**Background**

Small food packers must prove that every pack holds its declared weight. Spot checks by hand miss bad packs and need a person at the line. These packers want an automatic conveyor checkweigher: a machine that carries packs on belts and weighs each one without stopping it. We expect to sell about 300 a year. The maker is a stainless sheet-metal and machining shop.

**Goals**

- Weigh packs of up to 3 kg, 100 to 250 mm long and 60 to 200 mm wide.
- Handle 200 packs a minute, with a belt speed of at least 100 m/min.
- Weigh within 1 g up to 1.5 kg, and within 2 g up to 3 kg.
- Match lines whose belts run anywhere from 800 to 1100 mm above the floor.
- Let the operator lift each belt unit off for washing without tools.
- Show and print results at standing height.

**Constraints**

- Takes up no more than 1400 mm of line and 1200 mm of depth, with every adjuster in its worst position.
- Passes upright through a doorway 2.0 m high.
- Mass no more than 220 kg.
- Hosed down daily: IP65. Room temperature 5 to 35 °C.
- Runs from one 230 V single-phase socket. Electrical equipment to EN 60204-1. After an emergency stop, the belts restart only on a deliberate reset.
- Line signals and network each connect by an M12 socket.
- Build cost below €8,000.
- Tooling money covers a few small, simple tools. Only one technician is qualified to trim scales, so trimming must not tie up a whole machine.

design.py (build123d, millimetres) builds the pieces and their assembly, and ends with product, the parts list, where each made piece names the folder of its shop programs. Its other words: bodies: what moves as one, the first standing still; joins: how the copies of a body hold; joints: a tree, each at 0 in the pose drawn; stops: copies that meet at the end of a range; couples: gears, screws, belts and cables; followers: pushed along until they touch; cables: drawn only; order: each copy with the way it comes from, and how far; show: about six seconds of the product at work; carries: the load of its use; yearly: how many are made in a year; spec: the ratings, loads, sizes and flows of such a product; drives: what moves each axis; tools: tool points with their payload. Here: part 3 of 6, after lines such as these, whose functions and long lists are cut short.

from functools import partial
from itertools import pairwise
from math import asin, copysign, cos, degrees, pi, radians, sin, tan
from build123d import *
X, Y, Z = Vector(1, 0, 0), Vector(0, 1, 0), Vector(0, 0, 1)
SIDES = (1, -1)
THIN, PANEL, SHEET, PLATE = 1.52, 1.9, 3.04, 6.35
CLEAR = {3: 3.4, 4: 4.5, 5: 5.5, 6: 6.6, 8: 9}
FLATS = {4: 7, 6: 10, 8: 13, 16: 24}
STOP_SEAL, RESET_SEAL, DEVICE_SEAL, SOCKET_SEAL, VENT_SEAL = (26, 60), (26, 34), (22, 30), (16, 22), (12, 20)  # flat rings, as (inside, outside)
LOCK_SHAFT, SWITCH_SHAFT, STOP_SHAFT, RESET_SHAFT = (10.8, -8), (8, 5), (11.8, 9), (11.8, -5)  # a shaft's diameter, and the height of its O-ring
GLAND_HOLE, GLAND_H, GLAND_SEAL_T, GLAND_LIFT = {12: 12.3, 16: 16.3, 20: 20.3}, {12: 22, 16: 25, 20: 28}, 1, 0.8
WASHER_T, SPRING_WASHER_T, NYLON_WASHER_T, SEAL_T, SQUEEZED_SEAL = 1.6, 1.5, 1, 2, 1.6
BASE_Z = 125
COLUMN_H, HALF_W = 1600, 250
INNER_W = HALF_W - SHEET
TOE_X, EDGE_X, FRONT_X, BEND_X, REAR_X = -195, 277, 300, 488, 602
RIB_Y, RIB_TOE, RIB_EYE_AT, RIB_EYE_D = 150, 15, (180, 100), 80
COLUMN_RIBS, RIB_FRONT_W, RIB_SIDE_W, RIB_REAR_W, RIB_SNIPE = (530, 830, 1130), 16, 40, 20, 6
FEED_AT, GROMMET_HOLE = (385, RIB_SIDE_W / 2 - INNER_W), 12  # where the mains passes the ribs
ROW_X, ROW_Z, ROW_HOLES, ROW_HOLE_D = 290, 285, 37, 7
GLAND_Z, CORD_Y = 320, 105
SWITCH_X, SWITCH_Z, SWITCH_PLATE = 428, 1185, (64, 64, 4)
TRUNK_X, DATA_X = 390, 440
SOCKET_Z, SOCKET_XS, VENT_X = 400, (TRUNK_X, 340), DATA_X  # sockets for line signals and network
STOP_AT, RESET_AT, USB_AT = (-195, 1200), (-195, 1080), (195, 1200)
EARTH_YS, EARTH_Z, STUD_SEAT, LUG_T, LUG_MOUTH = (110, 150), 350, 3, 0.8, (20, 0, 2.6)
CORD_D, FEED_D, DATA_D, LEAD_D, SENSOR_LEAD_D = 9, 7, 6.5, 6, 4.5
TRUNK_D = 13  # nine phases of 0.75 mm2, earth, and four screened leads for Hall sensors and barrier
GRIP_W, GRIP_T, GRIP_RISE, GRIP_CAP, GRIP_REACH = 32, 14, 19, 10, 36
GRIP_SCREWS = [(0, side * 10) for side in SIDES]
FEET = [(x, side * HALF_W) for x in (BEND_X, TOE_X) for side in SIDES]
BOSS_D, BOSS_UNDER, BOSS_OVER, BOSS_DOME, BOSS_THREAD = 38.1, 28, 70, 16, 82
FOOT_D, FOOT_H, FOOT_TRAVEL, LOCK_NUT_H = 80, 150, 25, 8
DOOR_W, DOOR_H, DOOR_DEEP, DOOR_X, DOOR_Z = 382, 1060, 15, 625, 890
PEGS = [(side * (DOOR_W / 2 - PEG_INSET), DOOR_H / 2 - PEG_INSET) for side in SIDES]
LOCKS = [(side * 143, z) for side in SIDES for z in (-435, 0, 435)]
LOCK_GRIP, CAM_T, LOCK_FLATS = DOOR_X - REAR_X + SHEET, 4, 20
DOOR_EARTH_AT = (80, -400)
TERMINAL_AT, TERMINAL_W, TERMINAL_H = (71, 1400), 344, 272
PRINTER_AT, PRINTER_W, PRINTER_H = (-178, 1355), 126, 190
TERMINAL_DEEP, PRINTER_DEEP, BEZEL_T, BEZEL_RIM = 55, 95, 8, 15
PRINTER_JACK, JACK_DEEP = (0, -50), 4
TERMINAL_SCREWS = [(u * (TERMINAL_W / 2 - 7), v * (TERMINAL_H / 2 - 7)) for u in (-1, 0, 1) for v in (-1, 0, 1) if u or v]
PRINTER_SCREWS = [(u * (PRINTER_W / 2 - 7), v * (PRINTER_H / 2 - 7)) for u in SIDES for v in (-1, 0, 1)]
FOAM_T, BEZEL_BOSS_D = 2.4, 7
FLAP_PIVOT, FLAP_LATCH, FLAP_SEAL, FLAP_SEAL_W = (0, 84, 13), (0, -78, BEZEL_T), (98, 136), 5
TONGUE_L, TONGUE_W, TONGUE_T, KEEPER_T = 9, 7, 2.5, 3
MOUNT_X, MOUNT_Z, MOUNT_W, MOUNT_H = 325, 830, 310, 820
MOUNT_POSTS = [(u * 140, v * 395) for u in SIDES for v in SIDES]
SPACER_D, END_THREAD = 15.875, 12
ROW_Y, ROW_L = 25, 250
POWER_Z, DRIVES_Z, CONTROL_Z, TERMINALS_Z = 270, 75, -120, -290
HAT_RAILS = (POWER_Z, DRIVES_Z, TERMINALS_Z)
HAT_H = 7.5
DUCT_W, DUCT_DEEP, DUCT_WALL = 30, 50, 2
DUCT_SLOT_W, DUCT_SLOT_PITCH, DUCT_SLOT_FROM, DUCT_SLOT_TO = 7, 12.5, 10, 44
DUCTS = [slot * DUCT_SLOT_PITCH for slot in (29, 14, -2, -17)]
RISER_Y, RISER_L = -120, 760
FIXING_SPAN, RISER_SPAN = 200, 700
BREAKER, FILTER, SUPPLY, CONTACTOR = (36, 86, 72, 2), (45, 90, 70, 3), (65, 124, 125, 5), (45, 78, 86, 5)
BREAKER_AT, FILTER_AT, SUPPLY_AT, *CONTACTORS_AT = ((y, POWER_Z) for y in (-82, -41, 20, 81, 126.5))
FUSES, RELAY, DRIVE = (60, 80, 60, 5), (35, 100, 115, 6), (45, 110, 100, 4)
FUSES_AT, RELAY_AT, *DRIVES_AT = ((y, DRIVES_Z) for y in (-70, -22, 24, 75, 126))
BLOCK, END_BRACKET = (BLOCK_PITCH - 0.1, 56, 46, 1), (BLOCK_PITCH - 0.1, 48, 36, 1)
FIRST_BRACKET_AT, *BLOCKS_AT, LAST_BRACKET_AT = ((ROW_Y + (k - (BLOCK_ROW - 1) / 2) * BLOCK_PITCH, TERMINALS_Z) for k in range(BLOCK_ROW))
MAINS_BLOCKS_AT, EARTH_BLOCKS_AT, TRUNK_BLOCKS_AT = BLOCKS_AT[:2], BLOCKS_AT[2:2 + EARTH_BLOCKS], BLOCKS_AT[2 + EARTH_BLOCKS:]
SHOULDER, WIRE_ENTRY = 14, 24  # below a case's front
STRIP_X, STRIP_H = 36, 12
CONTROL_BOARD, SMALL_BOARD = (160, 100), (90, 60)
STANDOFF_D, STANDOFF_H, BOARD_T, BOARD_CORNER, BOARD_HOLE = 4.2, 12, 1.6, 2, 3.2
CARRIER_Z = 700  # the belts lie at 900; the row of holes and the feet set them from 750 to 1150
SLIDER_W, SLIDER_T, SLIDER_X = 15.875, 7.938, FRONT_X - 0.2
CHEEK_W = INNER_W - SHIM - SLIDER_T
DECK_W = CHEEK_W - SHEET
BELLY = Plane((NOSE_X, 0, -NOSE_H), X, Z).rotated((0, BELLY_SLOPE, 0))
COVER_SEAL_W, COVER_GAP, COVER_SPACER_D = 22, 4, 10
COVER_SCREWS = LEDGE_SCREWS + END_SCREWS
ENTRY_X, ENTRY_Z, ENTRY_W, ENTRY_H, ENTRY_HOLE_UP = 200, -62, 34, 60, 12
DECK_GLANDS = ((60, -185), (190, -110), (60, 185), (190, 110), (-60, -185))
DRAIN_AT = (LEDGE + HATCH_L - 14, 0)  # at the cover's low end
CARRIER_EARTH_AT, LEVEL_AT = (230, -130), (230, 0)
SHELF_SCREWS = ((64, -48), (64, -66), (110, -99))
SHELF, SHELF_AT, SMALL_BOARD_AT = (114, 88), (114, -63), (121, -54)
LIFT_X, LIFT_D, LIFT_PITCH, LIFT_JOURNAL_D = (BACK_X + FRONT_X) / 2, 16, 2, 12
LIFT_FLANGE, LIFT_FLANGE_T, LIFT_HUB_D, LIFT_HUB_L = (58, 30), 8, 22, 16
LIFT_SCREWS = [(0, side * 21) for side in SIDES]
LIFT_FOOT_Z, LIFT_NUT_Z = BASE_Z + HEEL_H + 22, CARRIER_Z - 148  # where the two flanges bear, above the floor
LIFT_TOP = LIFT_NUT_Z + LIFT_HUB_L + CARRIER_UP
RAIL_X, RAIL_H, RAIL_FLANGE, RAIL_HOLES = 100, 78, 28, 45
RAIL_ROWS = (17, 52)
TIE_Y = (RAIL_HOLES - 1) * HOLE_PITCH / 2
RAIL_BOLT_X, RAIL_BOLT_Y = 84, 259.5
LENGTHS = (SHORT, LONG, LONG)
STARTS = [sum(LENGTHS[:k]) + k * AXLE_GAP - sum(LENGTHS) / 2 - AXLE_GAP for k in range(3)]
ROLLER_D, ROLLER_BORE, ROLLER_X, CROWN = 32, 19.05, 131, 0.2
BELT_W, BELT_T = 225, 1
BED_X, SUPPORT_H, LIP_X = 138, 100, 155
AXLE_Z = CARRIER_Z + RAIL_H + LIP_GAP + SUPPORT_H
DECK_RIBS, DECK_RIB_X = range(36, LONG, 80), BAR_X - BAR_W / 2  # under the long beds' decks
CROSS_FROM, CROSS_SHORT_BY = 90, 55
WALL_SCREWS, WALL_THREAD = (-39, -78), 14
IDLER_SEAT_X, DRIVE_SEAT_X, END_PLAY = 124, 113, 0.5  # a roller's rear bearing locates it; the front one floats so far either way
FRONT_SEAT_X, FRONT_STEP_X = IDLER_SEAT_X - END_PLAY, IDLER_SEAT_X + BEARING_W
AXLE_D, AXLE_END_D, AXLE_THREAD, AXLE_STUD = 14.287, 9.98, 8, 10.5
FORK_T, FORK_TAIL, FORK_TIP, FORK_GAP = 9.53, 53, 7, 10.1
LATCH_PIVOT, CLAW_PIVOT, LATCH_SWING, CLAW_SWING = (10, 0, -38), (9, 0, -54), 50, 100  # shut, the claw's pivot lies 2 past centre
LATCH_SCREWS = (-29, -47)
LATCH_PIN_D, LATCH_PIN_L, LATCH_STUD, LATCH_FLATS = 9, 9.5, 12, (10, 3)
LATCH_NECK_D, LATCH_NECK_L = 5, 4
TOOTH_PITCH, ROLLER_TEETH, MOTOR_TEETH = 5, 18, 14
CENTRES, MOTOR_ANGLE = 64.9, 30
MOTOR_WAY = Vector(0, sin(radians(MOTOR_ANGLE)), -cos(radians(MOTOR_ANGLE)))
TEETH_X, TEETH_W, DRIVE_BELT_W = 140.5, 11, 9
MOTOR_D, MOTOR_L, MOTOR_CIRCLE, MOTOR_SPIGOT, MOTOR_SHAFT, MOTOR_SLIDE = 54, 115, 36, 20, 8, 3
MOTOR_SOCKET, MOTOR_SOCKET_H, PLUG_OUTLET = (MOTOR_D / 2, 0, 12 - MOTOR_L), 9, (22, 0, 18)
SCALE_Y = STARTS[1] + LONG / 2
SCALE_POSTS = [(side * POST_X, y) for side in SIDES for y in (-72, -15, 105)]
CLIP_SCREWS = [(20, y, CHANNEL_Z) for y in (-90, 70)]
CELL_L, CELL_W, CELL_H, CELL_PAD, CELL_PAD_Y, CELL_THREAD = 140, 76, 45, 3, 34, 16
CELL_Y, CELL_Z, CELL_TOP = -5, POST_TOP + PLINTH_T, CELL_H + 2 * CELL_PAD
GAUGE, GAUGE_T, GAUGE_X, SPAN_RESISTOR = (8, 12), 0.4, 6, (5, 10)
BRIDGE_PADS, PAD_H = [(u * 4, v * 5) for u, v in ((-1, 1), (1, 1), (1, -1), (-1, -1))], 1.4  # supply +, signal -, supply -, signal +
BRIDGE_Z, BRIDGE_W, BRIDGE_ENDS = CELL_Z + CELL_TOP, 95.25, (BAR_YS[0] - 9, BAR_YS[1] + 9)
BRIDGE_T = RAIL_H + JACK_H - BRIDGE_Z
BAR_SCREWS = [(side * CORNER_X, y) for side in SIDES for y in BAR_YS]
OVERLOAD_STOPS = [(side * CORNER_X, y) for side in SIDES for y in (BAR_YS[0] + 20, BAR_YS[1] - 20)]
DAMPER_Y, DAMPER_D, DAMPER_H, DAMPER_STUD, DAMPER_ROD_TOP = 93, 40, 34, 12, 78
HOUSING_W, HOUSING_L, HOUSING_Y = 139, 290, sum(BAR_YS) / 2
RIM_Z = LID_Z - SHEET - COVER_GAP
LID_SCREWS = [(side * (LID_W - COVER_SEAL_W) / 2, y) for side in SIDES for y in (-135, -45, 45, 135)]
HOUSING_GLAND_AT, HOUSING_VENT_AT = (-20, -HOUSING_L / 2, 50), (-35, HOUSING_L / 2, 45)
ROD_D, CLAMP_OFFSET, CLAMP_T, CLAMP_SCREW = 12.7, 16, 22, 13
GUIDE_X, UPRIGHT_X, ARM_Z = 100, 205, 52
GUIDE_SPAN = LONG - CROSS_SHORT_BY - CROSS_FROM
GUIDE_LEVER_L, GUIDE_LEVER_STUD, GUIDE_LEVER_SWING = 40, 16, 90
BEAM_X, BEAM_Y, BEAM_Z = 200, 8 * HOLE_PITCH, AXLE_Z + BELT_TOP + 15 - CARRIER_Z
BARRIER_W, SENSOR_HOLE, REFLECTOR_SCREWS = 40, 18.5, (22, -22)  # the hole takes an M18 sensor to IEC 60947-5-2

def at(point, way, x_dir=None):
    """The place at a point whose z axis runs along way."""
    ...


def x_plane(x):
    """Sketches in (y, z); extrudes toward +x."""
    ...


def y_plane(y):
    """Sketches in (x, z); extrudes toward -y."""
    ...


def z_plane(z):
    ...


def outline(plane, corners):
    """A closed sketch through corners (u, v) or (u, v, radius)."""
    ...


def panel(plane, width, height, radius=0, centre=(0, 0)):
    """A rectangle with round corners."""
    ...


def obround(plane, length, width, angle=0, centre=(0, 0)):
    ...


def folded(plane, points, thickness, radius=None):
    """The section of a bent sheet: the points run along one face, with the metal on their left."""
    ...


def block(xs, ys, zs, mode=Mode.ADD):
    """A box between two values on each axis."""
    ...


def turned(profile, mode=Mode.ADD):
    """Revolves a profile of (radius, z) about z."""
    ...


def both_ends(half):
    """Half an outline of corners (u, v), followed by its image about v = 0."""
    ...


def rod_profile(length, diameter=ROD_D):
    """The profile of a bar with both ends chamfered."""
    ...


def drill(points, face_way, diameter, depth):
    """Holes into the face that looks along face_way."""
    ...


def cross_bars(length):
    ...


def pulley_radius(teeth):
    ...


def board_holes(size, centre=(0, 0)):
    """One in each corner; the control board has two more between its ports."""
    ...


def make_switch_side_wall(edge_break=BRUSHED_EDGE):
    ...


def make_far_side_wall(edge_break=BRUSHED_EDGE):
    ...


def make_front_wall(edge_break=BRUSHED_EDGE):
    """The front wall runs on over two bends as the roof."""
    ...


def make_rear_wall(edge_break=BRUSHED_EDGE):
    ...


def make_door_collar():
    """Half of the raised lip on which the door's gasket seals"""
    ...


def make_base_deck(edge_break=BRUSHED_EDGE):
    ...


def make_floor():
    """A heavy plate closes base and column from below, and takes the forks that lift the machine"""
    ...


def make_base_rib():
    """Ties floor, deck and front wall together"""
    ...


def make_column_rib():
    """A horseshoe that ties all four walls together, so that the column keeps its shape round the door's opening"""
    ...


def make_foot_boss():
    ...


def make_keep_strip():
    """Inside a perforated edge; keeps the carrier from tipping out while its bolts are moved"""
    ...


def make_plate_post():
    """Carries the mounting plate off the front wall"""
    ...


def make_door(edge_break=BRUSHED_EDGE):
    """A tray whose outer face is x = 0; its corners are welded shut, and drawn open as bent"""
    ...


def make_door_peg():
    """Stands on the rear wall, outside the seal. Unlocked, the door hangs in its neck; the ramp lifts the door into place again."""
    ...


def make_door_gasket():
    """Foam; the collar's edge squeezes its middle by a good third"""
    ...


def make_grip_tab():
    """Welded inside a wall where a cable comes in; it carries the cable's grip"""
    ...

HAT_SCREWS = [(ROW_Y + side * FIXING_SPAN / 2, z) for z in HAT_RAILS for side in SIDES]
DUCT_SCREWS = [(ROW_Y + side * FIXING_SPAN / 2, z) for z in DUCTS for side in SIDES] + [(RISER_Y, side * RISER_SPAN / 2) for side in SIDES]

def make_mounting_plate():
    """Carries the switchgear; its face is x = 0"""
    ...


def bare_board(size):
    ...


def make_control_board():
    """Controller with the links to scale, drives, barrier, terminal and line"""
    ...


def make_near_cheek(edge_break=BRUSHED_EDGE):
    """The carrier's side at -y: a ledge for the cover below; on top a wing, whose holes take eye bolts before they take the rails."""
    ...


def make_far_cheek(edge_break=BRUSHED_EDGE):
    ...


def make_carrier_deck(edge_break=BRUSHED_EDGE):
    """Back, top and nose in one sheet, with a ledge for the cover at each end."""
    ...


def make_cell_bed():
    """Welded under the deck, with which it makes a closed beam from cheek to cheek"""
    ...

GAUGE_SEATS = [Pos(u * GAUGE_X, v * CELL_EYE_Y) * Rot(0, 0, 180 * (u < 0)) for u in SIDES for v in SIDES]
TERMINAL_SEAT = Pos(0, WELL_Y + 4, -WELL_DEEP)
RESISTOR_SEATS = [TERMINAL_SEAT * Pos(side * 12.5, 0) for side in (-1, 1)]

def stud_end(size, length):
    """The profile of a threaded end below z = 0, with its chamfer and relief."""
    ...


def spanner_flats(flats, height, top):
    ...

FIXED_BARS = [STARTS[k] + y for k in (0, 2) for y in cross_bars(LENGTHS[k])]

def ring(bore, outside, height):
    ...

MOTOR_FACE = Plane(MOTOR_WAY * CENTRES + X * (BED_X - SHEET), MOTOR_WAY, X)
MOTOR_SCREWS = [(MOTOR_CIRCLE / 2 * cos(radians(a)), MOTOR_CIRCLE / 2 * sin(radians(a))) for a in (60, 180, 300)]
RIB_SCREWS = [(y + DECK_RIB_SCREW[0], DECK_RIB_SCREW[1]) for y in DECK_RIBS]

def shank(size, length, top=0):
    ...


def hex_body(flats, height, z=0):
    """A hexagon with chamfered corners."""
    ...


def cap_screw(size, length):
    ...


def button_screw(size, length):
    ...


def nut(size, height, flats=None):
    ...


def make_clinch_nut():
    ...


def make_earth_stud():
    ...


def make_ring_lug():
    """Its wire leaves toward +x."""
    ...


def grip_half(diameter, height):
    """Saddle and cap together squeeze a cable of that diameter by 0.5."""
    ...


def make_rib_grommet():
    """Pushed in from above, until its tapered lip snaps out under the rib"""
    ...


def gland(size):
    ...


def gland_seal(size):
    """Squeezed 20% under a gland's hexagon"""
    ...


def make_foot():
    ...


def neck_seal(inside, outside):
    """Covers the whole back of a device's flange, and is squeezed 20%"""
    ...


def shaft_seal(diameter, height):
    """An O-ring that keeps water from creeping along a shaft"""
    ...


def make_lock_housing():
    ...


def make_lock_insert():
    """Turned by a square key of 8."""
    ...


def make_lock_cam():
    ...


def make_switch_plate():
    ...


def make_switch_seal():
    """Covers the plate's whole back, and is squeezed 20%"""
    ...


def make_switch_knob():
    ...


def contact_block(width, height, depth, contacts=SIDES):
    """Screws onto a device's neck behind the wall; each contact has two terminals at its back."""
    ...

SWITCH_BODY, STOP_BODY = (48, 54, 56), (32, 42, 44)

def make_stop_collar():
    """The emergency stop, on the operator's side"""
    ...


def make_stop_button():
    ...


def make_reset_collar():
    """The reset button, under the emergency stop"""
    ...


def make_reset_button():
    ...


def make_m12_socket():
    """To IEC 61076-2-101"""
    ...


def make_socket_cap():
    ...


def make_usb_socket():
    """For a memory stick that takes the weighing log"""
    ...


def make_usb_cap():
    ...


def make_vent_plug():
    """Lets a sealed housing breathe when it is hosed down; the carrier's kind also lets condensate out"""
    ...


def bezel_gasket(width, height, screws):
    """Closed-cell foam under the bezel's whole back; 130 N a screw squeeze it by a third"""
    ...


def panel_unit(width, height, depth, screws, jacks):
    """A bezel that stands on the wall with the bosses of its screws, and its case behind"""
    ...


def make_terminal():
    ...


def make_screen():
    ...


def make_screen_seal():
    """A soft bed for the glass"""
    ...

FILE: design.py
def flap_frame(thickness):
    """The flap's gasket, or its groove, round paper lid, slot and key."""
    floor = z_plane(BEZEL_T - SQUEEZED_SEAL)
    with BuildPart(mode=Mode.PRIVATE) as frame:
        extrude(panel(floor, *FLAP_SEAL, FLAP_SEAL_W + 3), thickness)
        extrude(panel(floor, *(side - 2 * FLAP_SEAL_W for side in FLAP_SEAL), 3), thickness, mode=Mode.SUBTRACT)
    return frame.part


def make_printer():
    _, y, z = FLAP_PIVOT
    with BuildPart() as printer:
        panel_unit(PRINTER_W, PRINTER_H, PRINTER_DEEP, PRINTER_SCREWS, [PRINTER_JACK])
        extrude(panel(z_plane(BEZEL_T), 84, 84, 3, (0, 18)), -2, mode=Mode.SUBTRACT)  # paper lid
        extrude(panel(z_plane(BEZEL_T), 66, 3, centre=(0, -34)), -7, mode=Mode.SUBTRACT)  # paper slot
        extrude(obround(z_plane(BEZEL_T), 22, 10, 0, (-32, -52)), -1.5, mode=Mode.SUBTRACT)  # feed key
        add(flap_frame(SQUEEZED_SEAL), mode=Mode.SUBTRACT)
        extrude(obround(Plane(FLAP_LATCH), 2 * TONGUE_L + 1, TONGUE_W + 1.5), -KEEPER_T, mode=Mode.SUBTRACT)  # the latch's tongue passes, and turns behind
        drill([Vector(FLAP_LATCH) - Z * KEEPER_T], Z, 2 * TONGUE_L + 1, TONGUE_T + 0.5)
        for side in SIDES:
            block((side * 50, side * 58), (y - 5, y + 5), (BEZEL_T, z + 5))
        drill([(58, y, z)], X, 4.2, 116)
    return printer.part


def make_printer_flap():
    _, y, z = FLAP_PIVOT
    with BuildPart() as flap:
        extrude(outline(Plane.YZ, [(-88, BEZEL_T), (y - 8, BEZEL_T), (y, z), (y - 2, z + 3), (y - 10, BEZEL_T + 3), (-88, BEZEL_T + 3)]), 49.8, both=True)
        with Locations(at(FLAP_PIVOT, X)):
            Cylinder(4, 99.6)
            Cylinder(2, 116)
        drill([FLAP_LATCH], -Z, 5.2, 3)
    return flap.part


def make_flap_latch():
    """A quarter turn of its knob, and its tongue's ramp draws the flap onto its gasket"""
    half, top = TONGUE_W / 2, -KEEPER_T
    with BuildPart() as latch:
        extrude(obround(z_plane(top), TONGUE_L + half, TONGUE_W, 90, (0, (TONGUE_L - half) / 2)), -TONGUE_T)
        extrude(outline(y_plane(TONGUE_L), [(-1, top), (half, top), (half, top - 1.4)]), TONGUE_L + half, mode=Mode.SUBTRACT)
        turned([(0, top - TONGUE_T), (2.5, top - TONGUE_T), (2.5, 3), (5, 3), (9, 19, 2), (0, 19)])
    return latch.part


def make_entry_frame():
    """An oval grommet; z = 0 is the cheek's outer face."""
    with BuildPart() as frame:
        extrude(obround(Plane.XY, ENTRY_H + 12, ENTRY_W + 12), 4)
        fillet(frame.edges().group_by(Axis.Z)[-1], 2)
        extrude(obround(Plane.XY, ENTRY_H, ENTRY_W), -SHEET)
        extrude(obround(z_plane(-SHEET), ENTRY_H + 3, ENTRY_W + 3), -3)
        extrude(obround(z_plane(4), ENTRY_H - 10, ENTRY_W - 10), -12, mode=Mode.SUBTRACT)
    return frame.part


def entry_membrane(diameter):
    """Pierced for a cable of that diameter."""
    with BuildPart() as membrane:
        extrude(obround(Plane.XY, ENTRY_H - 10, ENTRY_W - 10), 3)
        drill([(ENTRY_HOLE_UP, 0, 3)], Z, diameter, 3)
    return membrane.part


def make_plug():
    """Lies on its side, with the cord entering at y = 0."""
    with BuildPart() as plug:
        loft([panel(y_plane(0), 14, 14, 6), panel(y_plane(22), 36, 36, 12)])
        extrude(panel(y_plane(22), 36, 36, 12), -42)
        with Locations(*(at((side * 9.5, 73, 0), Y) for side in SIDES)):
            Cylinder(2.4, 20)
    return plug.part


def make_motor():
    """The flange is z = 0; the socket for its lead looks toward +x."""
    r, spigot = MOTOR_D / 2, MOTOR_SPIGOT / 2
    with BuildPart() as motor:
        turned([(0, -MOTOR_L), (r, -MOTOR_L, 3), (r, -26), (r - 1, -25), (r, -24), (r, -1), (r - 1, 0), (spigot, 0), (spigot, 2), (0, 2)])
        with Locations(at(MOTOR_SOCKET, X)):
            Cylinder(6, 2 * MOTOR_SOCKET_H)
        turned([(0, -80), (15, -80), (15, -20), (MOTOR_SHAFT / 2 + 0.03, -20), (MOTOR_SHAFT / 2 + 0.03, 2), (0, 2)], Mode.SUBTRACT)
        drill([(u, v, 0) for u, v in MOTOR_SCREWS], Z, 4, 9)
    return motor.part


def make_motor_shaft():
    r, end = MOTOR_SHAFT / 2, TEETH_X + TEETH_W - BED_X + SHEET
    with BuildPart() as shaft:
        turned([(0, -79.95), (14.5, -79.95), (14.5, -20.05), (r, -20.05), (r, end - 0.5), (r - 0.5, end), (0, end)])
        block((r - 0.5, r), (-r, r), (end - 12, end), Mode.SUBTRACT)
    return shaft.part


def make_motor_plug():
    """Angled; its lead leaves toward +x. Its coupling nut is drawn in one with it"""
    reach, _, height = PLUG_OUTLET
    with BuildPart() as plug:
        turned([(0, MOTOR_SOCKET_H), (6, MOTOR_SOCKET_H), (6, 2), (7.5, 2), (7.5, 11), (6.5, 12), (6.5, height + 7, 2), (0, height + 7)])
        with Locations(at(PLUG_OUTLET, X)):
            Cylinder(4.5, reach, align=(Align.CENTER, Align.CENTER, Align.MAX))
    return plug.part


def lift_flange(bore):
    """Nut or foot bearing of the lift screw: its flange lies on a lug, and its hub goes through"""
    with BuildPart() as flange:
        extrude(obround(Plane.XY, *LIFT_FLANGE, 90), LIFT_FLANGE_T)
        Cylinder(LIFT_HUB_D / 2, LIFT_HUB_L, align=(Align.CENTER, Align.CENTER, Align.MAX))
        drill([(0, 0, LIFT_FLANGE_T)], Z, bore, LIFT_FLANGE_T + LIFT_HUB_L)
        drill(LIFT_SCREWS, -Z, CLEAR[5], LIFT_FLANGE_T)
    return flange.part


def make_lift_screw():
    """Its lead of 2.4 degrees locks itself; 2.5 N m raise the carrier. A collar holds it down in its bearing"""
    r, journal, under, top = LIFT_D / 2, LIFT_JOURNAL_D / 2 - 0.03, -LIFT_HUB_L - 0.1, LIFT_TOP - LIFT_FOOT_Z
    with BuildPart() as screw:
        turned([(0, under - 4), (r, under - 4), (r, under), (journal, under), (journal, LIFT_FLANGE_T), (r, LIFT_FLANGE_T), (r, top), (0, top)])
    return screw.part


def make_lift_head():
    """Stops the nut at the top, and takes a socket of 13"""
    with BuildPart() as head:
        turned([(0, 0), *rod_profile(8, LIFT_HUB_D - 1)])
        hex_body(FLATS[8], 12, 8)
    return head.part


def make_damper():
    """Sealed by a diaphragm, so nothing rubs; it gives the scale a quarter of the critical damping"""
    with BuildPart() as damper:
        turned([*stud_end(8, DAMPER_STUD), *rod_profile(DAMPER_H, DAMPER_D)])
        spanner_flats(DAMPER_D - 4, 10, DAMPER_H)
        drill([(0, 0, DAMPER_H)], Z, 6.1, DAMPER_H / 2 + 1)
    return damper.part


def make_damper_rod():
    with BuildPart() as rod:
        shank(6, DAMPER_ROD_TOP - DAMPER_H / 2)
    return rod.part


def belt_loop(small, large, centres):
    """The outline round two wheels: the large one at the origin, the small one along x."""
    way = Y.rotate(Axis.Z, -degrees(asin((large - small) / centres)))
    a, b = way * large, way * small + X * centres
    with BuildSketch() as loop:
        with BuildLine():
            Line(a, b)
            ThreePointArc(b, (centres + small, 0), (b.X, -b.Y))
            Line((b.X, -b.Y), (a.X, -a.Y))
            ThreePointArc((a.X, -a.Y), (-large, 0), a)
        make_face()
    return loop.sketch


def belt(small, large, centres, thickness, width):
    with BuildPart() as band:
        extrude(belt_loop(small + thickness, large + thickness, centres), width / 2, both=True)
        extrude(belt_loop(small, large, centres), width / 2, both=True, mode=Mode.SUBTRACT)
    return band.part


def flat_belt(length):
    """Stretched 0.2%, a belt that is 0.5% long leaves the take-up 2.6 in reserve. It is drawn without the rollers' crown"""
    return belt(ROLLER_D / 2, ROLLER_D / 2, length, BELT_T, BELT_W)


def make_toothed_belt():
    """Its teeth are drawn between the pulleys only"""
    small, large = pulley_radius(MOTOR_TEETH), pulley_radius(ROLLER_TEETH)
    lean = degrees(asin((large - small) / CENTRES))
    with BuildPart() as band:
        add(belt(small, large, CENTRES, 1.7, DRIVE_BELT_W))
        with Locations(*(Vector(k * TOOTH_PITCH, side * (large - 0.5)).rotate(Axis.Z, -side * lean) for k in range(2, 12) for side in SIDES)):
            Cylinder(1.5, DRIVE_BELT_W)
    return band.part


def make_latch_base():
    """x = 0 lies on the support's wall, z = 0 at the axles' height."""
    x, _, z = LATCH_PIVOT
    with BuildPart() as base:
        extrude(panel(Plane.YZ, 24, 34, 3, (0, z)), 5)
        extrude(obround(Plane.XZ, 12, 7, 0, (x - 2.5, z)), 7.3, both=True)
        with Locations(at(LATCH_PIVOT, Y)):
            Cylinder(2, 18)
        drill([(5, 0, screw) for screw in LATCH_SCREWS], X, 4, 5)
    return base.part


def make_latch_lever():
    """A channel with a flared tip; shut, its flanges lie on the base."""
    x, _, z = LATCH_PIVOT
    web, knee = x + 4, z - 42
    with BuildPart() as lever:
        extrude(folded(Plane.XZ, [(web, z), (web, knee), (web + 6, knee - 9)], 1.5, 4), 9, both=True)
        for y in (9, -7.5):
            extrude(outline(y_plane(y), [(web + 1, z + 5, 4.9), (5, z + 5, 5), (5, z - 22, 8), (web, knee + 4), (web + 1, knee + 4)]), 1.5)
        with Locations(at(CLAW_PIVOT, Y)):
            Cylinder(2, 22)
        drill([Vector(LATCH_PIVOT) + Y * 9], Y, 4.1, 18)
    return lever.part


def make_latch_claw():
    """An arched spring strap, whose hook the lever draws down into the neck of the bed's pin; it is drawn as stretched there"""
    x, _, z = CLAW_PIVOT
    hook, top = LATCH_FLATS[1] + LATCH_NECK_L - 0.2, LATCH_PIN_D / 2 + 1
    with BuildPart() as claw:
        extrude(folded(Plane.XZ, [(hook, LATCH_NECK_D / 2), (hook, top), (hook + 2, top)], 1.5, 1), 10.7, both=True)
        extrude(folded(Plane.XZ, [(hook + 2, top), (15, top), (22, -14), (17, -33)], 1.5, 8), 10.7, both=True)
        for y in (10.7, -9.2):
            extrude(outline(y_plane(y), [(x - 4.5, z - 3.5, 2.5), (x + 3.5, z - 3.5, 3), (18, -33), (20, -24), (x - 3, z + 4, 4)]), 1.5)
        drill([Vector(CLAW_PIVOT) + Y * 11], Y, 4.1, 22)
    return claw.part


def make_clamp_lever():
    with BuildPart() as lever:
        turned([(0, 0), (6.75, 0), (6.75, 6), (8.5, 7), (8.5, 28, 2), (0, 28)])
        extrude(outline(Plane.XZ, [(3, 17), (50, 30, 2), (49, 36, 2), (3, 27)]), 4, both=True)
        drill([(0, 0, 0)], -Z, AXLE_THREAD, END_THREAD)
    return lever.part


def make_guide_lever():
    """Grips a guide's arm by hand; its collar stands in the cross clamp's counterbore"""
    with BuildPart() as lever:
        shank(5, GUIDE_LEVER_STUD)
        turned([(0, 0), (4.25, 0), (4.25, 6), (6, 7), (6, 18, 2), (0, 18)])
        extrude(outline(Plane.XZ, [(3, 12), (GUIDE_LEVER_L, 19, 2), (GUIDE_LEVER_L - 1, 24, 2), (3, 17)]), 3.5, both=True)
    return lever.part


CLAMP_SCREWS = (at((0, -CLAMP_SCREW, 6), Z), at((6, CLAMP_OFFSET + CLAMP_SCREW, 0), X))


def make_cross_clamp():
    """One split bore along x through the origin, the other upright beside it."""
    half, end = CLAMP_T / 2, 20
    flank = [(half, -end, half - 0.5), (half, CLAMP_OFFSET + 6, 20), (half - 3, CLAMP_OFFSET + end, 2)]
    view = [*flank, *((-u, *rest) for u, *rest in reversed(flank))]
    with BuildPart() as clamp:
        extrude(outline(Plane.XY, view), half, both=True)
        extrude(outline(Plane((0, CLAMP_OFFSET, 0), Z, X), view), half, both=True, mode=Mode.INTERSECT)
        drill([(half, 0, 0)], X, ROD_D + 0.1, CLAMP_T)
        drill([(0, CLAMP_OFFSET, half)], Z, ROD_D, CLAMP_T)
        block((-half, half), (-end, 0), (-0.75, 0.75), Mode.SUBTRACT)
        block((-0.75, 0.75), (CLAMP_OFFSET, CLAMP_OFFSET + end), (-half, half), Mode.SUBTRACT)
        for seat in map(Plane, CLAMP_SCREWS):
            for diameter, depth in ((9, 5), (CLEAR[5], half), (5, CLAMP_T)):
                drill([seat.origin + seat.z_dir * 5], seat.z_dir, diameter, depth)
    return clamp.part


def make_light_barrier():
    """Looks along -z; z = 0 is the bracket's inner face"""
    with BuildPart() as sensor:
        turned([(0, -15), (7.5, -15), (7.5, -16), (9, -16), (9, 30), (8, 30), (8, 38), (4, 42), (0, 42)])
    return sensor.part


def make_reflector():
    with BuildPart() as reflector:
        extrude(panel(Plane.XY, 60, 36, 4), 7)
        extrude(panel(z_plane(7), 32, 30, 2), -0.5, mode=Mode.SUBTRACT)
        drill([(u, 0, 7) for u in REFLECTOR_SCREWS], Z, CLEAR[4], 7)
    return reflector.part


def make_level_case():
    """A round spirit level on the carrier's deck, to set the feet by"""
    with BuildPart() as case:
        turned([(0, 0), (12.5, 0), (12.5, 10, 1), (10, 10), (10, 2), (0, 2)])
    return case.part


def make_level_vial():
    with BuildPart() as vial:
        turned([(0, 2), (10, 2), (10, 9.5), (4.3, 9.5), (4, 9.2), (3.7, 9.5), (0, 9.5)])  # the ring is the bubble's mark
    return vial.part


def foil(size):
    """A strain gauge, or a nickel resistor in the bridge's supply, which makes up for the cell's softening with heat"""
    with BuildPart(mode=Mode.PRIVATE) as grid:
        extrude(panel(Plane.XY, *size), GAUGE_T)
    return grid.part


def make_bridge_terminal():
    """Four solder pads in the cell's well, the corners of the gauges' bridge"""
    with BuildPart() as terminal:
        extrude(panel(Plane.XY, 16, 20, 1), GAUGE_T)
        with Locations(*BRIDGE_PADS):
            Cylinder(2, PAD_H, align=(Align.CENTER, Align.CENTER, Align.MIN))
    return terminal.part


LEAD_PLUGS, TRUNK_PLUG, EARTH_PLUG, PLUG_H = [(u, -12) for u in (-9, 9, -27, 27)], (-8, 12), (28, 12), 22


def make_junction_block():
    """Three motor leads of eight cores and the barrier's lead plug in beside the trunk cable"""
    with BuildPart() as junction:
        add(bare_board(SMALL_BOARD))
        for place, width in (*((place, 16) for place in LEAD_PLUGS), (TRUNK_PLUG, 54), (EARTH_PLUG, 10)):
            extrude(panel(Plane.XY, width, 16, 1, place), PLUG_H / 2)
            extrude(panel(Plane.XY, width - 2, 13, 2, place), PLUG_H)
    return junction.part


def make_hat_rail():
    """Top-hat rail 35 x 7.5 to EN 60715, along y on x = 0."""
    half = [(0, 13.5), (HAT_H - 1, 13.5), (HAT_H - 1, 17.5), (HAT_H, 17.5), (HAT_H, 12.5), (1, 12.5)]
    with BuildPart() as rail:
        extrude(outline(Plane.XZ, both_ends(half)), ROW_L / 2, both=True)
        drill([(1, side * FIXING_SPAN / 2, 0) for side in SIDES], X, CLEAR[4], 1)
    return rail.part


RAIL_CLIP = [(HAT_H, 17.5), (HAT_H - 1, 17.5), (HAT_H - 1, 16.7), (3, 17.5)]


def pole_places(size):
    width, *_, poles = size
    return [(k + 0.5) * width / poles - width / 2 for k in range(poles)]


def rail_unit(size, wired=True):
    """A plastic case that clips over a top-hat rail, with terminal screws on its shoulders."""
    width, height, depth, _ = size
    top, shoulder = height / 2, depth - SHOULDER
    with BuildPart() as unit:
        extrude(outline(Plane.XZ, both_ends([*RAIL_CLIP, (3, top), (shoulder, top), (shoulder, top - 16), (depth, top - 18)])), width / 2, both=True)
        for side in SIDES:
            drill([(shoulder, y, side * (top - 8)) for y in pole_places(size)], X, 4.5, 3)
            if wired:
                drill([(depth - WIRE_ENTRY, y, side * top) for y in pole_places(size)], Z * side, 4, JACK_DEEP)
    return unit.part


def vents(size):
    """Slots across a case's front."""
    width, height, depth, _ = size
    with BuildSketch(x_plane(depth)) as slots:
        with GridLocations(0, 6, 1, int(height / 9) - 2):
            SlotOverall(width - 14, 3)
    extrude(slots.sketch, -2, mode=Mode.SUBTRACT)


def make_breaker():
    width, _, depth, _ = BREAKER
    with BuildPart() as breaker:
        add(rail_unit(BREAKER))
        extrude(outline(Plane.XZ, [(depth, -6), (depth + 9, 4, 1), (depth + 7, 9, 1), (depth, 6)]), width / 2 - 3, both=True)
    return breaker.part


def make_fuse_module():
    """One feed above, five outputs below; each fuse sits in a drawer in the front."""
    with BuildPart() as module:
        add(rail_unit(FUSES))
        for y in pole_places(FUSES):
            extrude(panel(x_plane(FUSES[2]), 8, 30, 1.5, (y, 0)), 6)
    return module.part


def make_motor_drive():
    with BuildPart() as drive:
        add(rail_unit(DRIVE))
        vents(DRIVE)
    return drive.part


def metal_case(size):
    """Clips over a top-hat rail, and carries a terminal strip above and below."""
    width, height, depth, _ = size
    top = height / 2 - STRIP_H
    with BuildPart() as case:
        extrude(outline(Plane.XZ, both_ends([*RAIL_CLIP, (3, top), (depth, top, 3)])), width / 2, both=True)
    return case.part


def make_power_supply():
    with BuildPart() as supply:
        add(metal_case(SUPPLY))
        vents(SUPPLY)
    return supply.part


def terminal_strip(size):
    """Insulated screw terminals on top of a metal case."""
    width, top = size[0], size[1] / 2
    with BuildPart() as strip:
        block((STRIP_X - 10, STRIP_X + 10), (-width / 2, width / 2), (top - STRIP_H, top))
        drill([(STRIP_X + 10, y, top - STRIP_H / 2) for y in pole_places(size)], X, 4.5, 3)
        drill([(STRIP_X, y, top) for y in pole_places(size)], Z, 4, JACK_DEEP)
    return strip.part


def duct(length, span):
    """A slotted wiring duct along y, on x = 0."""
    half, slots = DUCT_W / 2, int(length / DUCT_SLOT_PITCH) - 1
    with BuildPart() as channel:
        block((0, DUCT_DEEP), (-length / 2, length / 2), (-half, half))
        block((DUCT_WALL, DUCT_DEEP), (-length / 2, length / 2), (DUCT_WALL - half, half - DUCT_WALL), Mode.SUBTRACT)
        with BuildSketch(x_plane(DUCT_SLOT_FROM)):
            with GridLocations(DUCT_SLOT_PITCH, 0, slots, 1):
                Rectangle(DUCT_SLOT_W, DUCT_W)
        extrude(amount=DUCT_SLOT_TO - DUCT_SLOT_FROM, mode=Mode.SUBTRACT)
        drill([(DUCT_WALL, side * span / 2, 0) for side in SIDES], X, CLEAR[4], DUCT_WALL)
    return channel.part


def duct_lid(length):
    half = DUCT_W / 2
    with BuildPart() as lid:
        extrude(outline(Plane.XZ, both_ends([(0, half), (-5, half), (-5, half + 1.2), (1.5, half + 1.2)])), length / 2, both=True)
    return lid.part


def make_pack():
    with BuildPart() as pack:
        extrude(panel(Plane.XY, 110, 150, 6), 50)
    return pack.part

# ---------------------------------------------------------------- places

COLUMN = Pos(0, 0, BASE_Z)
DOOR = COLUMN * Pos(DOOR_X, 0, DOOR_Z)
MOUNT = COLUMN * Pos(MOUNT_X, 0, MOUNT_Z)
CARRIER = Pos(0, 0, CARRIER_Z)
COVER = CARRIER * BELLY.location
COVER_SEATS = [COVER * Pos(*place) for place in COVER_SCREWS]
DRAIN = COVER * Pos(*DRAIN_AT, -COVER_GAP - SHEET) * Rot(180, 0, 0)
SHIMS = [CARRIER * Pos(ROW_X, side * (CHEEK_W + SLIDER_T), 0) * Rot(0, 0, 180 * (side > 0)) for side in (-1, 1)]
LIFT_SEATS = LIFT_FOOT, LIFT_NUT = Pos(LIFT_X, 0, LIFT_FOOT_Z), Pos(LIFT_X, 0, LIFT_NUT_Z) * Rot(0, 180, 0)
SCALE = CARRIER * Pos(0, SCALE_Y, 0)
PLINTH, BRIDGE = SCALE * Pos(0, 0, CELL_Z), SCALE * Pos(0, 0, BRIDGE_Z)
CELL, DAMPER = PLINTH * Pos(0, CELL_Y, 0), PLINTH * Pos(0, DAMPER_Y, 0)
CELL_BACK = CELL * Pos(0, 0, CELL_PAD + CELL_H)
LOAD_POSTS = [BRIDGE * Pos(*place, BRIDGE_T) for place in BAR_SCREWS]
HOUSING = SCALE * Pos(0, HOUSING_Y, 0)
HOUSING_GLAND, HOUSING_VENT = HOUSING * at(HOUSING_GLAND_AT, -Y, X), HOUSING * at(HOUSING_VENT_AT, Y, X)
LID_SEATS = [HOUSING * Pos(*place, RIM_Z) for place in LID_SCREWS]
CONVEYORS = OUTFEED, _, INFEED = [Pos(0, y, AXLE_Z) for y in STARTS]
REAR_AND_FRONT = (Rot(0, 0, 0), Rot(0, 0, 180))
ABOVE_AND_BELOW = (Rot(0, 0, 0), Rot(180, 0, 0))


def on_front_wall(place):
    return COLUMN * at((FRONT_X, *place), -X, -Y)


def on_far_wall(x, z):
    return COLUMN * at((x, HALF_W, z), Y, Z)


def on_plate(place):
    return MOUNT * Pos(0, *place)


def on_conveyors(places):
    """What places(length) gives, on each conveyor in turn."""
    return [conveyor * place for conveyor, length in zip(CONVEYORS, LENGTHS) for place in places(length)]


def on_both_sides(x, y, z):
    """Looking outward, at the rear and at the front."""
    return [at((side * x, y, z), X * side, Y) for side in SIDES]


def lifted(places, height, turned_over=False):
    """The places moved along their own z."""
    return [place * Pos(0, 0, height) * Rot(180 * turned_over, 0, 0) for place in places]


def copies(piece, places):
    return [place * piece for place in places]


SWITCH = COLUMN * at((SWITCH_X, -HALF_W, SWITCH_Z), -Y, X)
TERMINAL, PRINTER = lifted(map(on_front_wall, (TERMINAL_AT, PRINTER_AT)), SQUEEZED_SEAL)
STOP, RESET, USB = map(on_front_wall, (STOP_AT, RESET_AT, USB_AT))
SOCKETS = SIGNAL_SOCKET, NETWORK_SOCKET = [on_far_wall(x, SOCKET_Z) for x in SOCKET_XS]
VENT = on_far_wall(VENT_X, SOCKET_Z)
RIB_GROMMETS = [COLUMN * Pos(*FEED_AT, z) for z in COLUMN_RIBS[1:]]
LOCK_PLACES = [DOOR * at((0, y, z), X, Y * y) for y, z in LOCKS]
EARTH_STUDS = FRAME_STUD, BOND_STUD, DOOR_STUD, CARRIER_STUD = [
    *(COLUMN * at((FRONT_X + SHEET, y, EARTH_Z), X, Z * side) for y, side in zip(EARTH_YS, SIDES)),
    DOOR * at((-THIN, *DOOR_EARTH_AT), -X, -Z), CARRIER * at(y_plane(DECK_W).from_local_coords(CARRIER_EARTH_AT), -Y, -X),
]
LARGE_GLANDS = CORD_GLAND, DATA_GLAND = [COLUMN * at((REAR_X, CORD_Y, GLAND_Z), X), on_far_wall(DATA_X, GLAND_Z)]
TRUNK_GLAND = on_far_wall(TRUNK_X, GLAND_Z)
GRIPS = CORD_GRIP, TRUNK_GRIP, DATA_GRIP = [
    COLUMN * at((REAR_X - SHEET - GRIP_REACH, CORD_Y, GLAND_Z), Z, X),
    *(CARRIER * at((ENTRY_X, side * (DECK_W - GRIP_REACH), ENTRY_Z + ENTRY_HOLE_UP), -Z, Y * side) for side in SIDES),
]
CLIPS = [CARRIER * at(screw, -Z, X) for screw in CLIP_SCREWS]
SMALL_GLANDS = [*(CARRIER * Pos(*place) for place in DECK_GLANDS), HOUSING_GLAND]
LARGE_GLAND_NUTS = lifted(LARGE_GLANDS + SOCKETS, -SHEET, True)
BEZEL_SCREWS = lifted([*(TERMINAL * Pos(*place) for place in TERMINAL_SCREWS), *(PRINTER * Pos(*place) for place in PRINTER_SCREWS)], -SQUEEZED_SEAL - SHEET, True)
ENTRIES = [CARRIER * at((ENTRY_X, side * CHEEK_W, ENTRY_Z), Y * side, Z) for side in (-1, 1)]
SHELF_SEATS = [CARRIER * at((x, side * CHEEK_W, z), Y * side) for side in (-1, 1) for x, z in SHELF_SCREWS]
SMALL_BOARDS = [CARRIER * at((SMALL_BOARD_AT[0], side * (DECK_W - STANDOFF_H), SMALL_BOARD_AT[1]), -Y * side, X) for side in (-1, 1)]
CONTROL = MOUNT * at((STANDOFF_H - PANEL, ROW_Y, CONTROL_Z), X, Y)
BOARD_SIZES = (SMALL_BOARD, SMALL_BOARD, CONTROL_BOARD)
BOARD_POSTS = [board * Pos(*hole) for board, size in zip((*SMALL_BOARDS, CONTROL), BOARD_SIZES) for hole in board_holes(size)]
PLUG = CARRIER * Pos(236, -150, 18)
TIE_PLACES = [(side * TIE_Y, z) for side in SIDES for z in RAIL_ROWS]
RAIL_BOLTS = [CARRIER * Pos(u * RAIL_BOLT_X, v * RAIL_BOLT_Y, SHEET) for u in SIDES for v in SIDES]
SUPPORT_SEATS = [CARRIER * Pos(side * RAIL_BOLT_X, y, RAIL_H) for y in FIXED_BARS for side in SIDES]
POSTS = [SCALE * Pos(*place) for place in SCALE_POSTS]
STOP_PLACES = [PLINTH * Pos(*place) for place in OVERLOAD_STOPS]
GAUGES, RESISTORS = ([CELL_BACK * seat for seat in seats] for seats in (GAUGE_SEATS, RESISTOR_SEATS))
BRIDGE_TERMINAL = CELL_BACK * TERMINAL_SEAT
WALL_SEATS = on_conveyors(lambda length: [place for z in reversed(WALL_SCREWS) for y in cross_bars(length) for place in on_both_sides(BED_X, y, z)])
WALL_SEATS, STUB_SEATS = WALL_SEATS[:-4], WALL_SEATS[-4:]
RIB_SEATS = [conveyor * place for conveyor in CONVEYORS[1:] for y, z in RIB_SCREWS for place in on_both_sides(THIN - DECK_RIB_X, y, z)]
MOTORS = on_conveyors(lambda length: [MOTOR_FACE.location])
MOTOR_PLUGS = [motor * at(MOTOR_SOCKET, X, Z * side) for motor, side in zip(MOTORS, (-1, 1, -1))]
MOTOR_PULLEYS = lifted(MOTORS, TEETH_X - BED_X + SHEET)
TOOTHED_BELTS = on_conveyors(lambda length: [at((TEETH_X + TEETH_W / 2, 0, 0), X, MOTOR_WAY)])
LATCHES = on_conveyors(lambda length: [Pos(0, length / 2, 0) * turn * Pos(BED_X, 0, 0) for turn in REAR_AND_FRONT])
DRIVE_AXLES = on_conveyors(lambda length: [at((0, 0, 0), X, Y)])
IDLER_AXLES = on_conveyors(lambda length: [at((0, length, 0), X, Y)])
BEARINGS = on_conveyors(lambda length: [at((x, y, 0), X * x) for y, rear in ((0, DRIVE_SEAT_X), (length, IDLER_SEAT_X)) for x in (rear, -FRONT_SEAT_X)])
CLAMP_X = BED_X + FORK_T + WASHER_T
GUIDES = [INFEED * Pos(0, CROSS_FROM + GUIDE_SPAN / 2, 0) * turn for turn in REAR_AND_FRONT]
ARMS = [guide * at((GUIDE_X + SHEET, side * GUIDE_SPAN / 2, ARM_Z), X) for guide in GUIDES for side in SIDES]
CLAMPS = [guide * Pos(UPRIGHT_X, side * GUIDE_SPAN / 2, z) * Rot(0, 0, 180 * (side < 0)) for z in (WALL_SCREWS[0], ARM_Z) for guide in GUIDES for side in SIDES]
# Levers take the place of the upper clamps' first screws, and swing on the side away from the guide
CLAMP_SEATS = [clamp * seat for clamp in CLAMPS[:4] for seat in CLAMP_SCREWS] + [clamp * CLAMP_SCREWS[1] for clamp in CLAMPS[4:]]
GUIDE_LEVERS = [guide * Pos(UPRIGHT_X, side * (GUIDE_SPAN / 2 - CLAMP_SCREW), ARM_Z + 6) * Rot(0, 0, -GUIDE_LEVER_SWING / 2) for guide in GUIDES for side in SIDES]
BRACKETS = [CARRIER * Pos(0, BEAM_Y, 0) * turn for turn in REAR_AND_FRONT]
BRACKET_BOLTS = [bracket * at((RAIL_X + PLATE, 0, z), X, Y) for bracket in BRACKETS for z in RAIL_ROWS]
SENSOR = BRACKETS[0] * at((BEAM_X, 0, BEAM_Z), X)
REFLECTOR = BRACKETS[1] * at((BEAM_X, 0, BEAM_Z), -X, Z)

if __name__ == "__main__":
    assembly = Compound(children=[
        COLUMN * make_floor(),  # Floor-1
        *copies(make_base_rib(), [COLUMN * Pos(0, side * RIB_Y, 0) for side in SIDES]),  # Base rib
        COLUMN * make_front_wall(),  # Front wall-1
        COLUMN * make_base_deck(),  # Base deck-1
        COLUMN * make_switch_side_wall(),  # Switch side wall-1
        COLUMN * make_far_side_wall(),  # Far side wall-1
        COLUMN * make_rear_wall(),  # Rear wall-1
        *copies(make_column_rib(), [COLUMN * Pos(0, 0, z) for z in COLUMN_RIBS]),  # Column rib
        *copies(make_rib_grommet(), RIB_GROMMETS),  # Rib grommet
        *copies(make_door_collar(), [COLUMN * Pos(REAR_X, 0, DOOR_Z) * Rot(angle, 0, 0) for angle in (0, 180)]),  # Door collar
        *copies(make_foot_boss(), [COLUMN * Pos(x, y, 0) for x, y in FEET]),  # Foot boss
        *copies(make_keep_strip(), [COLUMN * Pos(EDGE_X, side * (INNER_W - PLATE / 2), 0) for side in (-1, 1)]),  # Keep strip
        *copies(make_plate_post(), [COLUMN * at((FRONT_X + SHEET, y, MOUNT_Z + z), X) for y, z in MOUNT_POSTS]),  # Plate post
        *copies(make_earth_stud(), EARTH_STUDS),  # Earth stud
        *copies(make_ring_lug(), lifted(EARTH_STUDS, STUD_SEAT)),  # Earth lug
        *copies(ring(6.4, 14, SPRING_WASHER_T), lifted(EARTH_STUDS, STUD_SEAT + LUG_T)),  # Earth washer
        *copies(nut(6, 5.2), lifted(EARTH_STUDS, STUD_SEAT + LUG_T + SPRING_WASHER_T)),  # Earth nut
        *copies(make_foot(), [Pos(x, y, 0) for x, y in FEET]),  # Foot
        *copies(nut(16, LOCK_NUT_H), [COLUMN * Pos(x, y, -BOSS_UNDER - LOCK_NUT_H) for x, y in FEET]),  # Foot lock nut

        DOOR * make_door(),  # Door-1
        *copies(make_door_peg(), [DOOR * at((REAR_X - DOOR_X, *place), X) for place in PEGS]),  # Door peg
        DOOR * Pos(-THIN, 0, 0) * make_door_gasket(),  # Door gasket-1
        *copies(make_lock_housing(), LOCK_PLACES),  # Lock housing
        *copies(neck_seal(*DEVICE_SEAL), LOCK_PLACES),  # Lock seal
        *copies(shaft_seal(*LOCK_SHAFT), LOCK_PLACES),  # Lock O-ring
        *copies(nut(22, 5, 27), lifted(LOCK_PLACES, -THIN, True)),  # Lock nut
        *copies(make_lock_insert(), LOCK_PLACES),  # Lock insert
        *copies(make_lock_cam(), lifted(LOCK_PLACES, -LOCK_GRIP)),  # Lock cam
        *copies(button_screw(5, 10), lifted(LOCK_PLACES, -LOCK_GRIP - CAM_T, True)),  # Cam screw

        SWITCH * make_switch_plate(),  # Switch plate-1
        SWITCH * make_switch_seal(),  # Switch seal-1
        SWITCH * shaft_seal(*SWITCH_SHAFT),  # Switch O-ring-1
        SWITCH * make_switch_knob(),  # Switch knob-1
        SWITCH * Pos(0, 0, -SHEET) * contact_block(*SWITCH_BODY),  # Switch body-1
        STOP * make_stop_collar(),  # Stop collar-1
        STOP * neck_seal(*STOP_SEAL),  # Stop seal-1
        STOP * shaft_seal(*STOP_SHAFT),  # Stop O-ring-1
        STOP * make_stop_button(),  # Stop button-1
        STOP * Pos(0, 0, -SHEET) * contact_block(*STOP_BODY),  # Stop contacts-1
        RESET * make_reset_collar(),  # Reset collar-1
        RESET * neck_seal(*RESET_SEAL),  # Reset seal-1
        RESET * shaft_seal(*RESET_SHAFT),  # Reset O-ring-1
        RESET * make_reset_button(),  # Reset button-1
        RESET * Pos(0, 0, -SHEET) * contact_block(*STOP_BODY, contacts=[0]),  # Reset contacts-1
        SIGNAL_SOCKET * make_m12_socket(),  # Signal socket-1
        SIGNAL_SOCKET * neck_seal(*SOCKET_SEAL),  # Socket seal-1
        NETWORK_SOCKET * make_m12_socket(),  # Network socket-1
        NETWORK_SOCKET * neck_seal(*SOCKET_SEAL),  # Network seal-1
        *copies(make_socket_cap(), SOCKETS),  # Socket cap
        USB * make_usb_socket(),  # USB socket-1
        USB * neck_seal(*DEVICE_SEAL),  # USB seal-1
        USB * make_usb_cap(),  # USB cap-1
        *copies(nut(22, 5, 27), lifted([USB], -SHEET, True)),  # USB nut
        VENT * make_vent_plug(),  # Vent plug-1
        VENT * neck_seal(*VENT_SEAL),  # Vent seal-1
        *copies(nut(12, 4, 15), lifted([VENT], -SHEET, True)),  # Vent nut
        TERMINAL * make_terminal(),  # Touch terminal-1
        TERMINAL * make_screen(),  # Screen-1
        TERMINAL * make_screen_seal(),  # Screen seal-1
        TERMINAL * bezel_gasket(TERMINAL_W, TERMINAL_H, TERMINAL_SCREWS),  # Terminal gasket-1
        PRINTER * bezel_gasket(PRINTER_W, PRINTER_H, PRINTER_SCREWS),  # Printer gasket-1
        PRINTER * make_printer(),  # Printer-1
        PRINTER * make_printer_flap(),  # Printer flap-1
        PRINTER * flap_frame(FOAM_T),  # Flap gasket-1
        PRINTER * Pos(FLAP_LATCH) * make_flap_latch(),  # Flap latch-1
        *copies(cap_screw(4, 10), BEZEL_SCREWS),  # Bezel screw
        *copies(gland(16), lifted(LARGE_GLANDS, GLAND_LIFT)),  # Large gland
        *copies(gland_seal(16), lifted(LARGE_GLANDS, GLAND_LIFT - GLAND_SEAL_T)),  # Large gland seal
        *copies(nut(16, 4, 19), LARGE_GLAND_NUTS),  # Large gland nut
        TRUNK_GLAND * Pos(0, 0, GLAND_LIFT) * gland(20),  # Trunk gland-1
        TRUNK_GLAND * Pos(0, 0, GLAND_LIFT - GLAND_SEAL_T) * gland_seal(20),  # Trunk gland seal-1
        *copies(nut(20, 4, 24), lifted([TRUNK_GLAND], -SHEET, True)),  # Trunk gland nut
        *copies(make_grip_tab(), lifted(GRIPS, -GRIP_RISE)),  # Grip tab
        *copies(grip_half(CORD_D, GRIP_RISE), lifted([CORD_GRIP], 0, True)),  # Cord grip saddle
        CORD_GRIP * grip_half(CORD_D, GRIP_CAP),  # Cord grip cap-1
        *copies(grip_half(TRUNK_D, GRIP_RISE), lifted([TRUNK_GRIP], 0, True)),  # Trunk grip saddle
        TRUNK_GRIP * grip_half(TRUNK_D, GRIP_CAP),  # Trunk grip cap-1
        *copies(grip_half(DATA_D, GRIP_RISE), lifted([DATA_GRIP], 0, True)),  # Data grip saddle
        DATA_GRIP * grip_half(DATA_D, GRIP_CAP),  # Data grip cap-1
        *copies(cap_screw(4, 35), [grip * Pos(*screw, GRIP_CAP) for grip in GRIPS for screw in GRIP_SCREWS]),  # Grip screw
        PLUG * make_plug(),  # Mains plug-1

        MOUNT * make_mounting_plate(),  # Mounting plate-1
        *copies(make_clinch_nut(), [MOUNT * at((-PANEL, *place), -X) for place in HAT_SCREWS + DUCT_SCREWS]),  # Plate nut
        *copies(cap_screw(6, 12), [MOUNT * at((0, *place), X) for place in MOUNT_POSTS]),  # Plate screw
        *copies(make_hat_rail(), [MOUNT * Pos(0, ROW_Y, z) for z in HAT_RAILS]),  # Top-hat rail
        *copies(button_screw(4, 6), [MOUNT * at((1, *place), X) for place in HAT_SCREWS]),  # Hat rail screw
        *copies(duct(ROW_L, FIXING_SPAN), [MOUNT * Pos(0, ROW_Y, z) for z in DUCTS]),  # Row duct
        MOUNT * Pos(0, RISER_Y, 0) * Rot(90, 0, 0) * duct(RISER_L, RISER_SPAN),  # Riser duct-1
        *copies(button_screw(4, 6), [MOUNT * at((DUCT_WALL, *place), X) for place in DUCT_SCREWS]),  # Duct screw
        *copies(duct_lid(ROW_L), [MOUNT * Pos(DUCT_DEEP, ROW_Y, z) for z in DUCTS]),  # Row duct lid
        MOUNT * Pos(DUCT_DEEP, RISER_Y, 0) * Rot(90, 0, 0) * duct_lid(RISER_L),  # Riser duct lid-1
        on_plate(BREAKER_AT) * make_breaker(),  # Breaker-1
        on_plate(FILTER_AT) * metal_case(FILTER),  # Mains filter-1
        *copies(terminal_strip(FILTER), [on_plate(FILTER_AT) * turn for turn in ABOVE_AND_BELOW]),  # Filter terminals
        on_plate(SUPPLY_AT) * make_power_supply(),  # Power supply-1
        *copies(terminal_strip(SUPPLY), [on_plate(SUPPLY_AT) * turn for turn in ABOVE_AND_BELOW]),  # Supply terminals
        on_plate(RELAY_AT) * rail_unit(RELAY),  # Safety relay-1
        *copies(rail_unit(CONTACTOR), map(on_plate, CONTACTORS_AT)),  # Contactor
        on_plate(FUSES_AT) * make_fuse_module(),  # Fuse module-1
        *copies(make_motor_drive(), map(on_plate, DRIVES_AT)),  # Motor drive
        *copies(rail_unit(BLOCK), map(on_plate, MAINS_BLOCKS_AT + TRUNK_BLOCKS_AT)),  # Terminal block
        *copies(rail_unit(BLOCK), map(on_plate, EARTH_BLOCKS_AT)),  # Earth block
        *copies(rail_unit(END_BRACKET, wired=False), map(on_plate, (FIRST_BRACKET_AT, LAST_BRACKET_AT))),  # End bracket
        CONTROL * make_control_board(),  # Control board-1

        CARRIER * make_carrier_deck(),  # Carrier deck-1
        CARRIER * make_near_cheek(),  # Near cheek-1
        CARRIER * make_far_cheek(),  # Far cheek-1
        CARRIER * make_cell_bed(),  # Cell bed-1
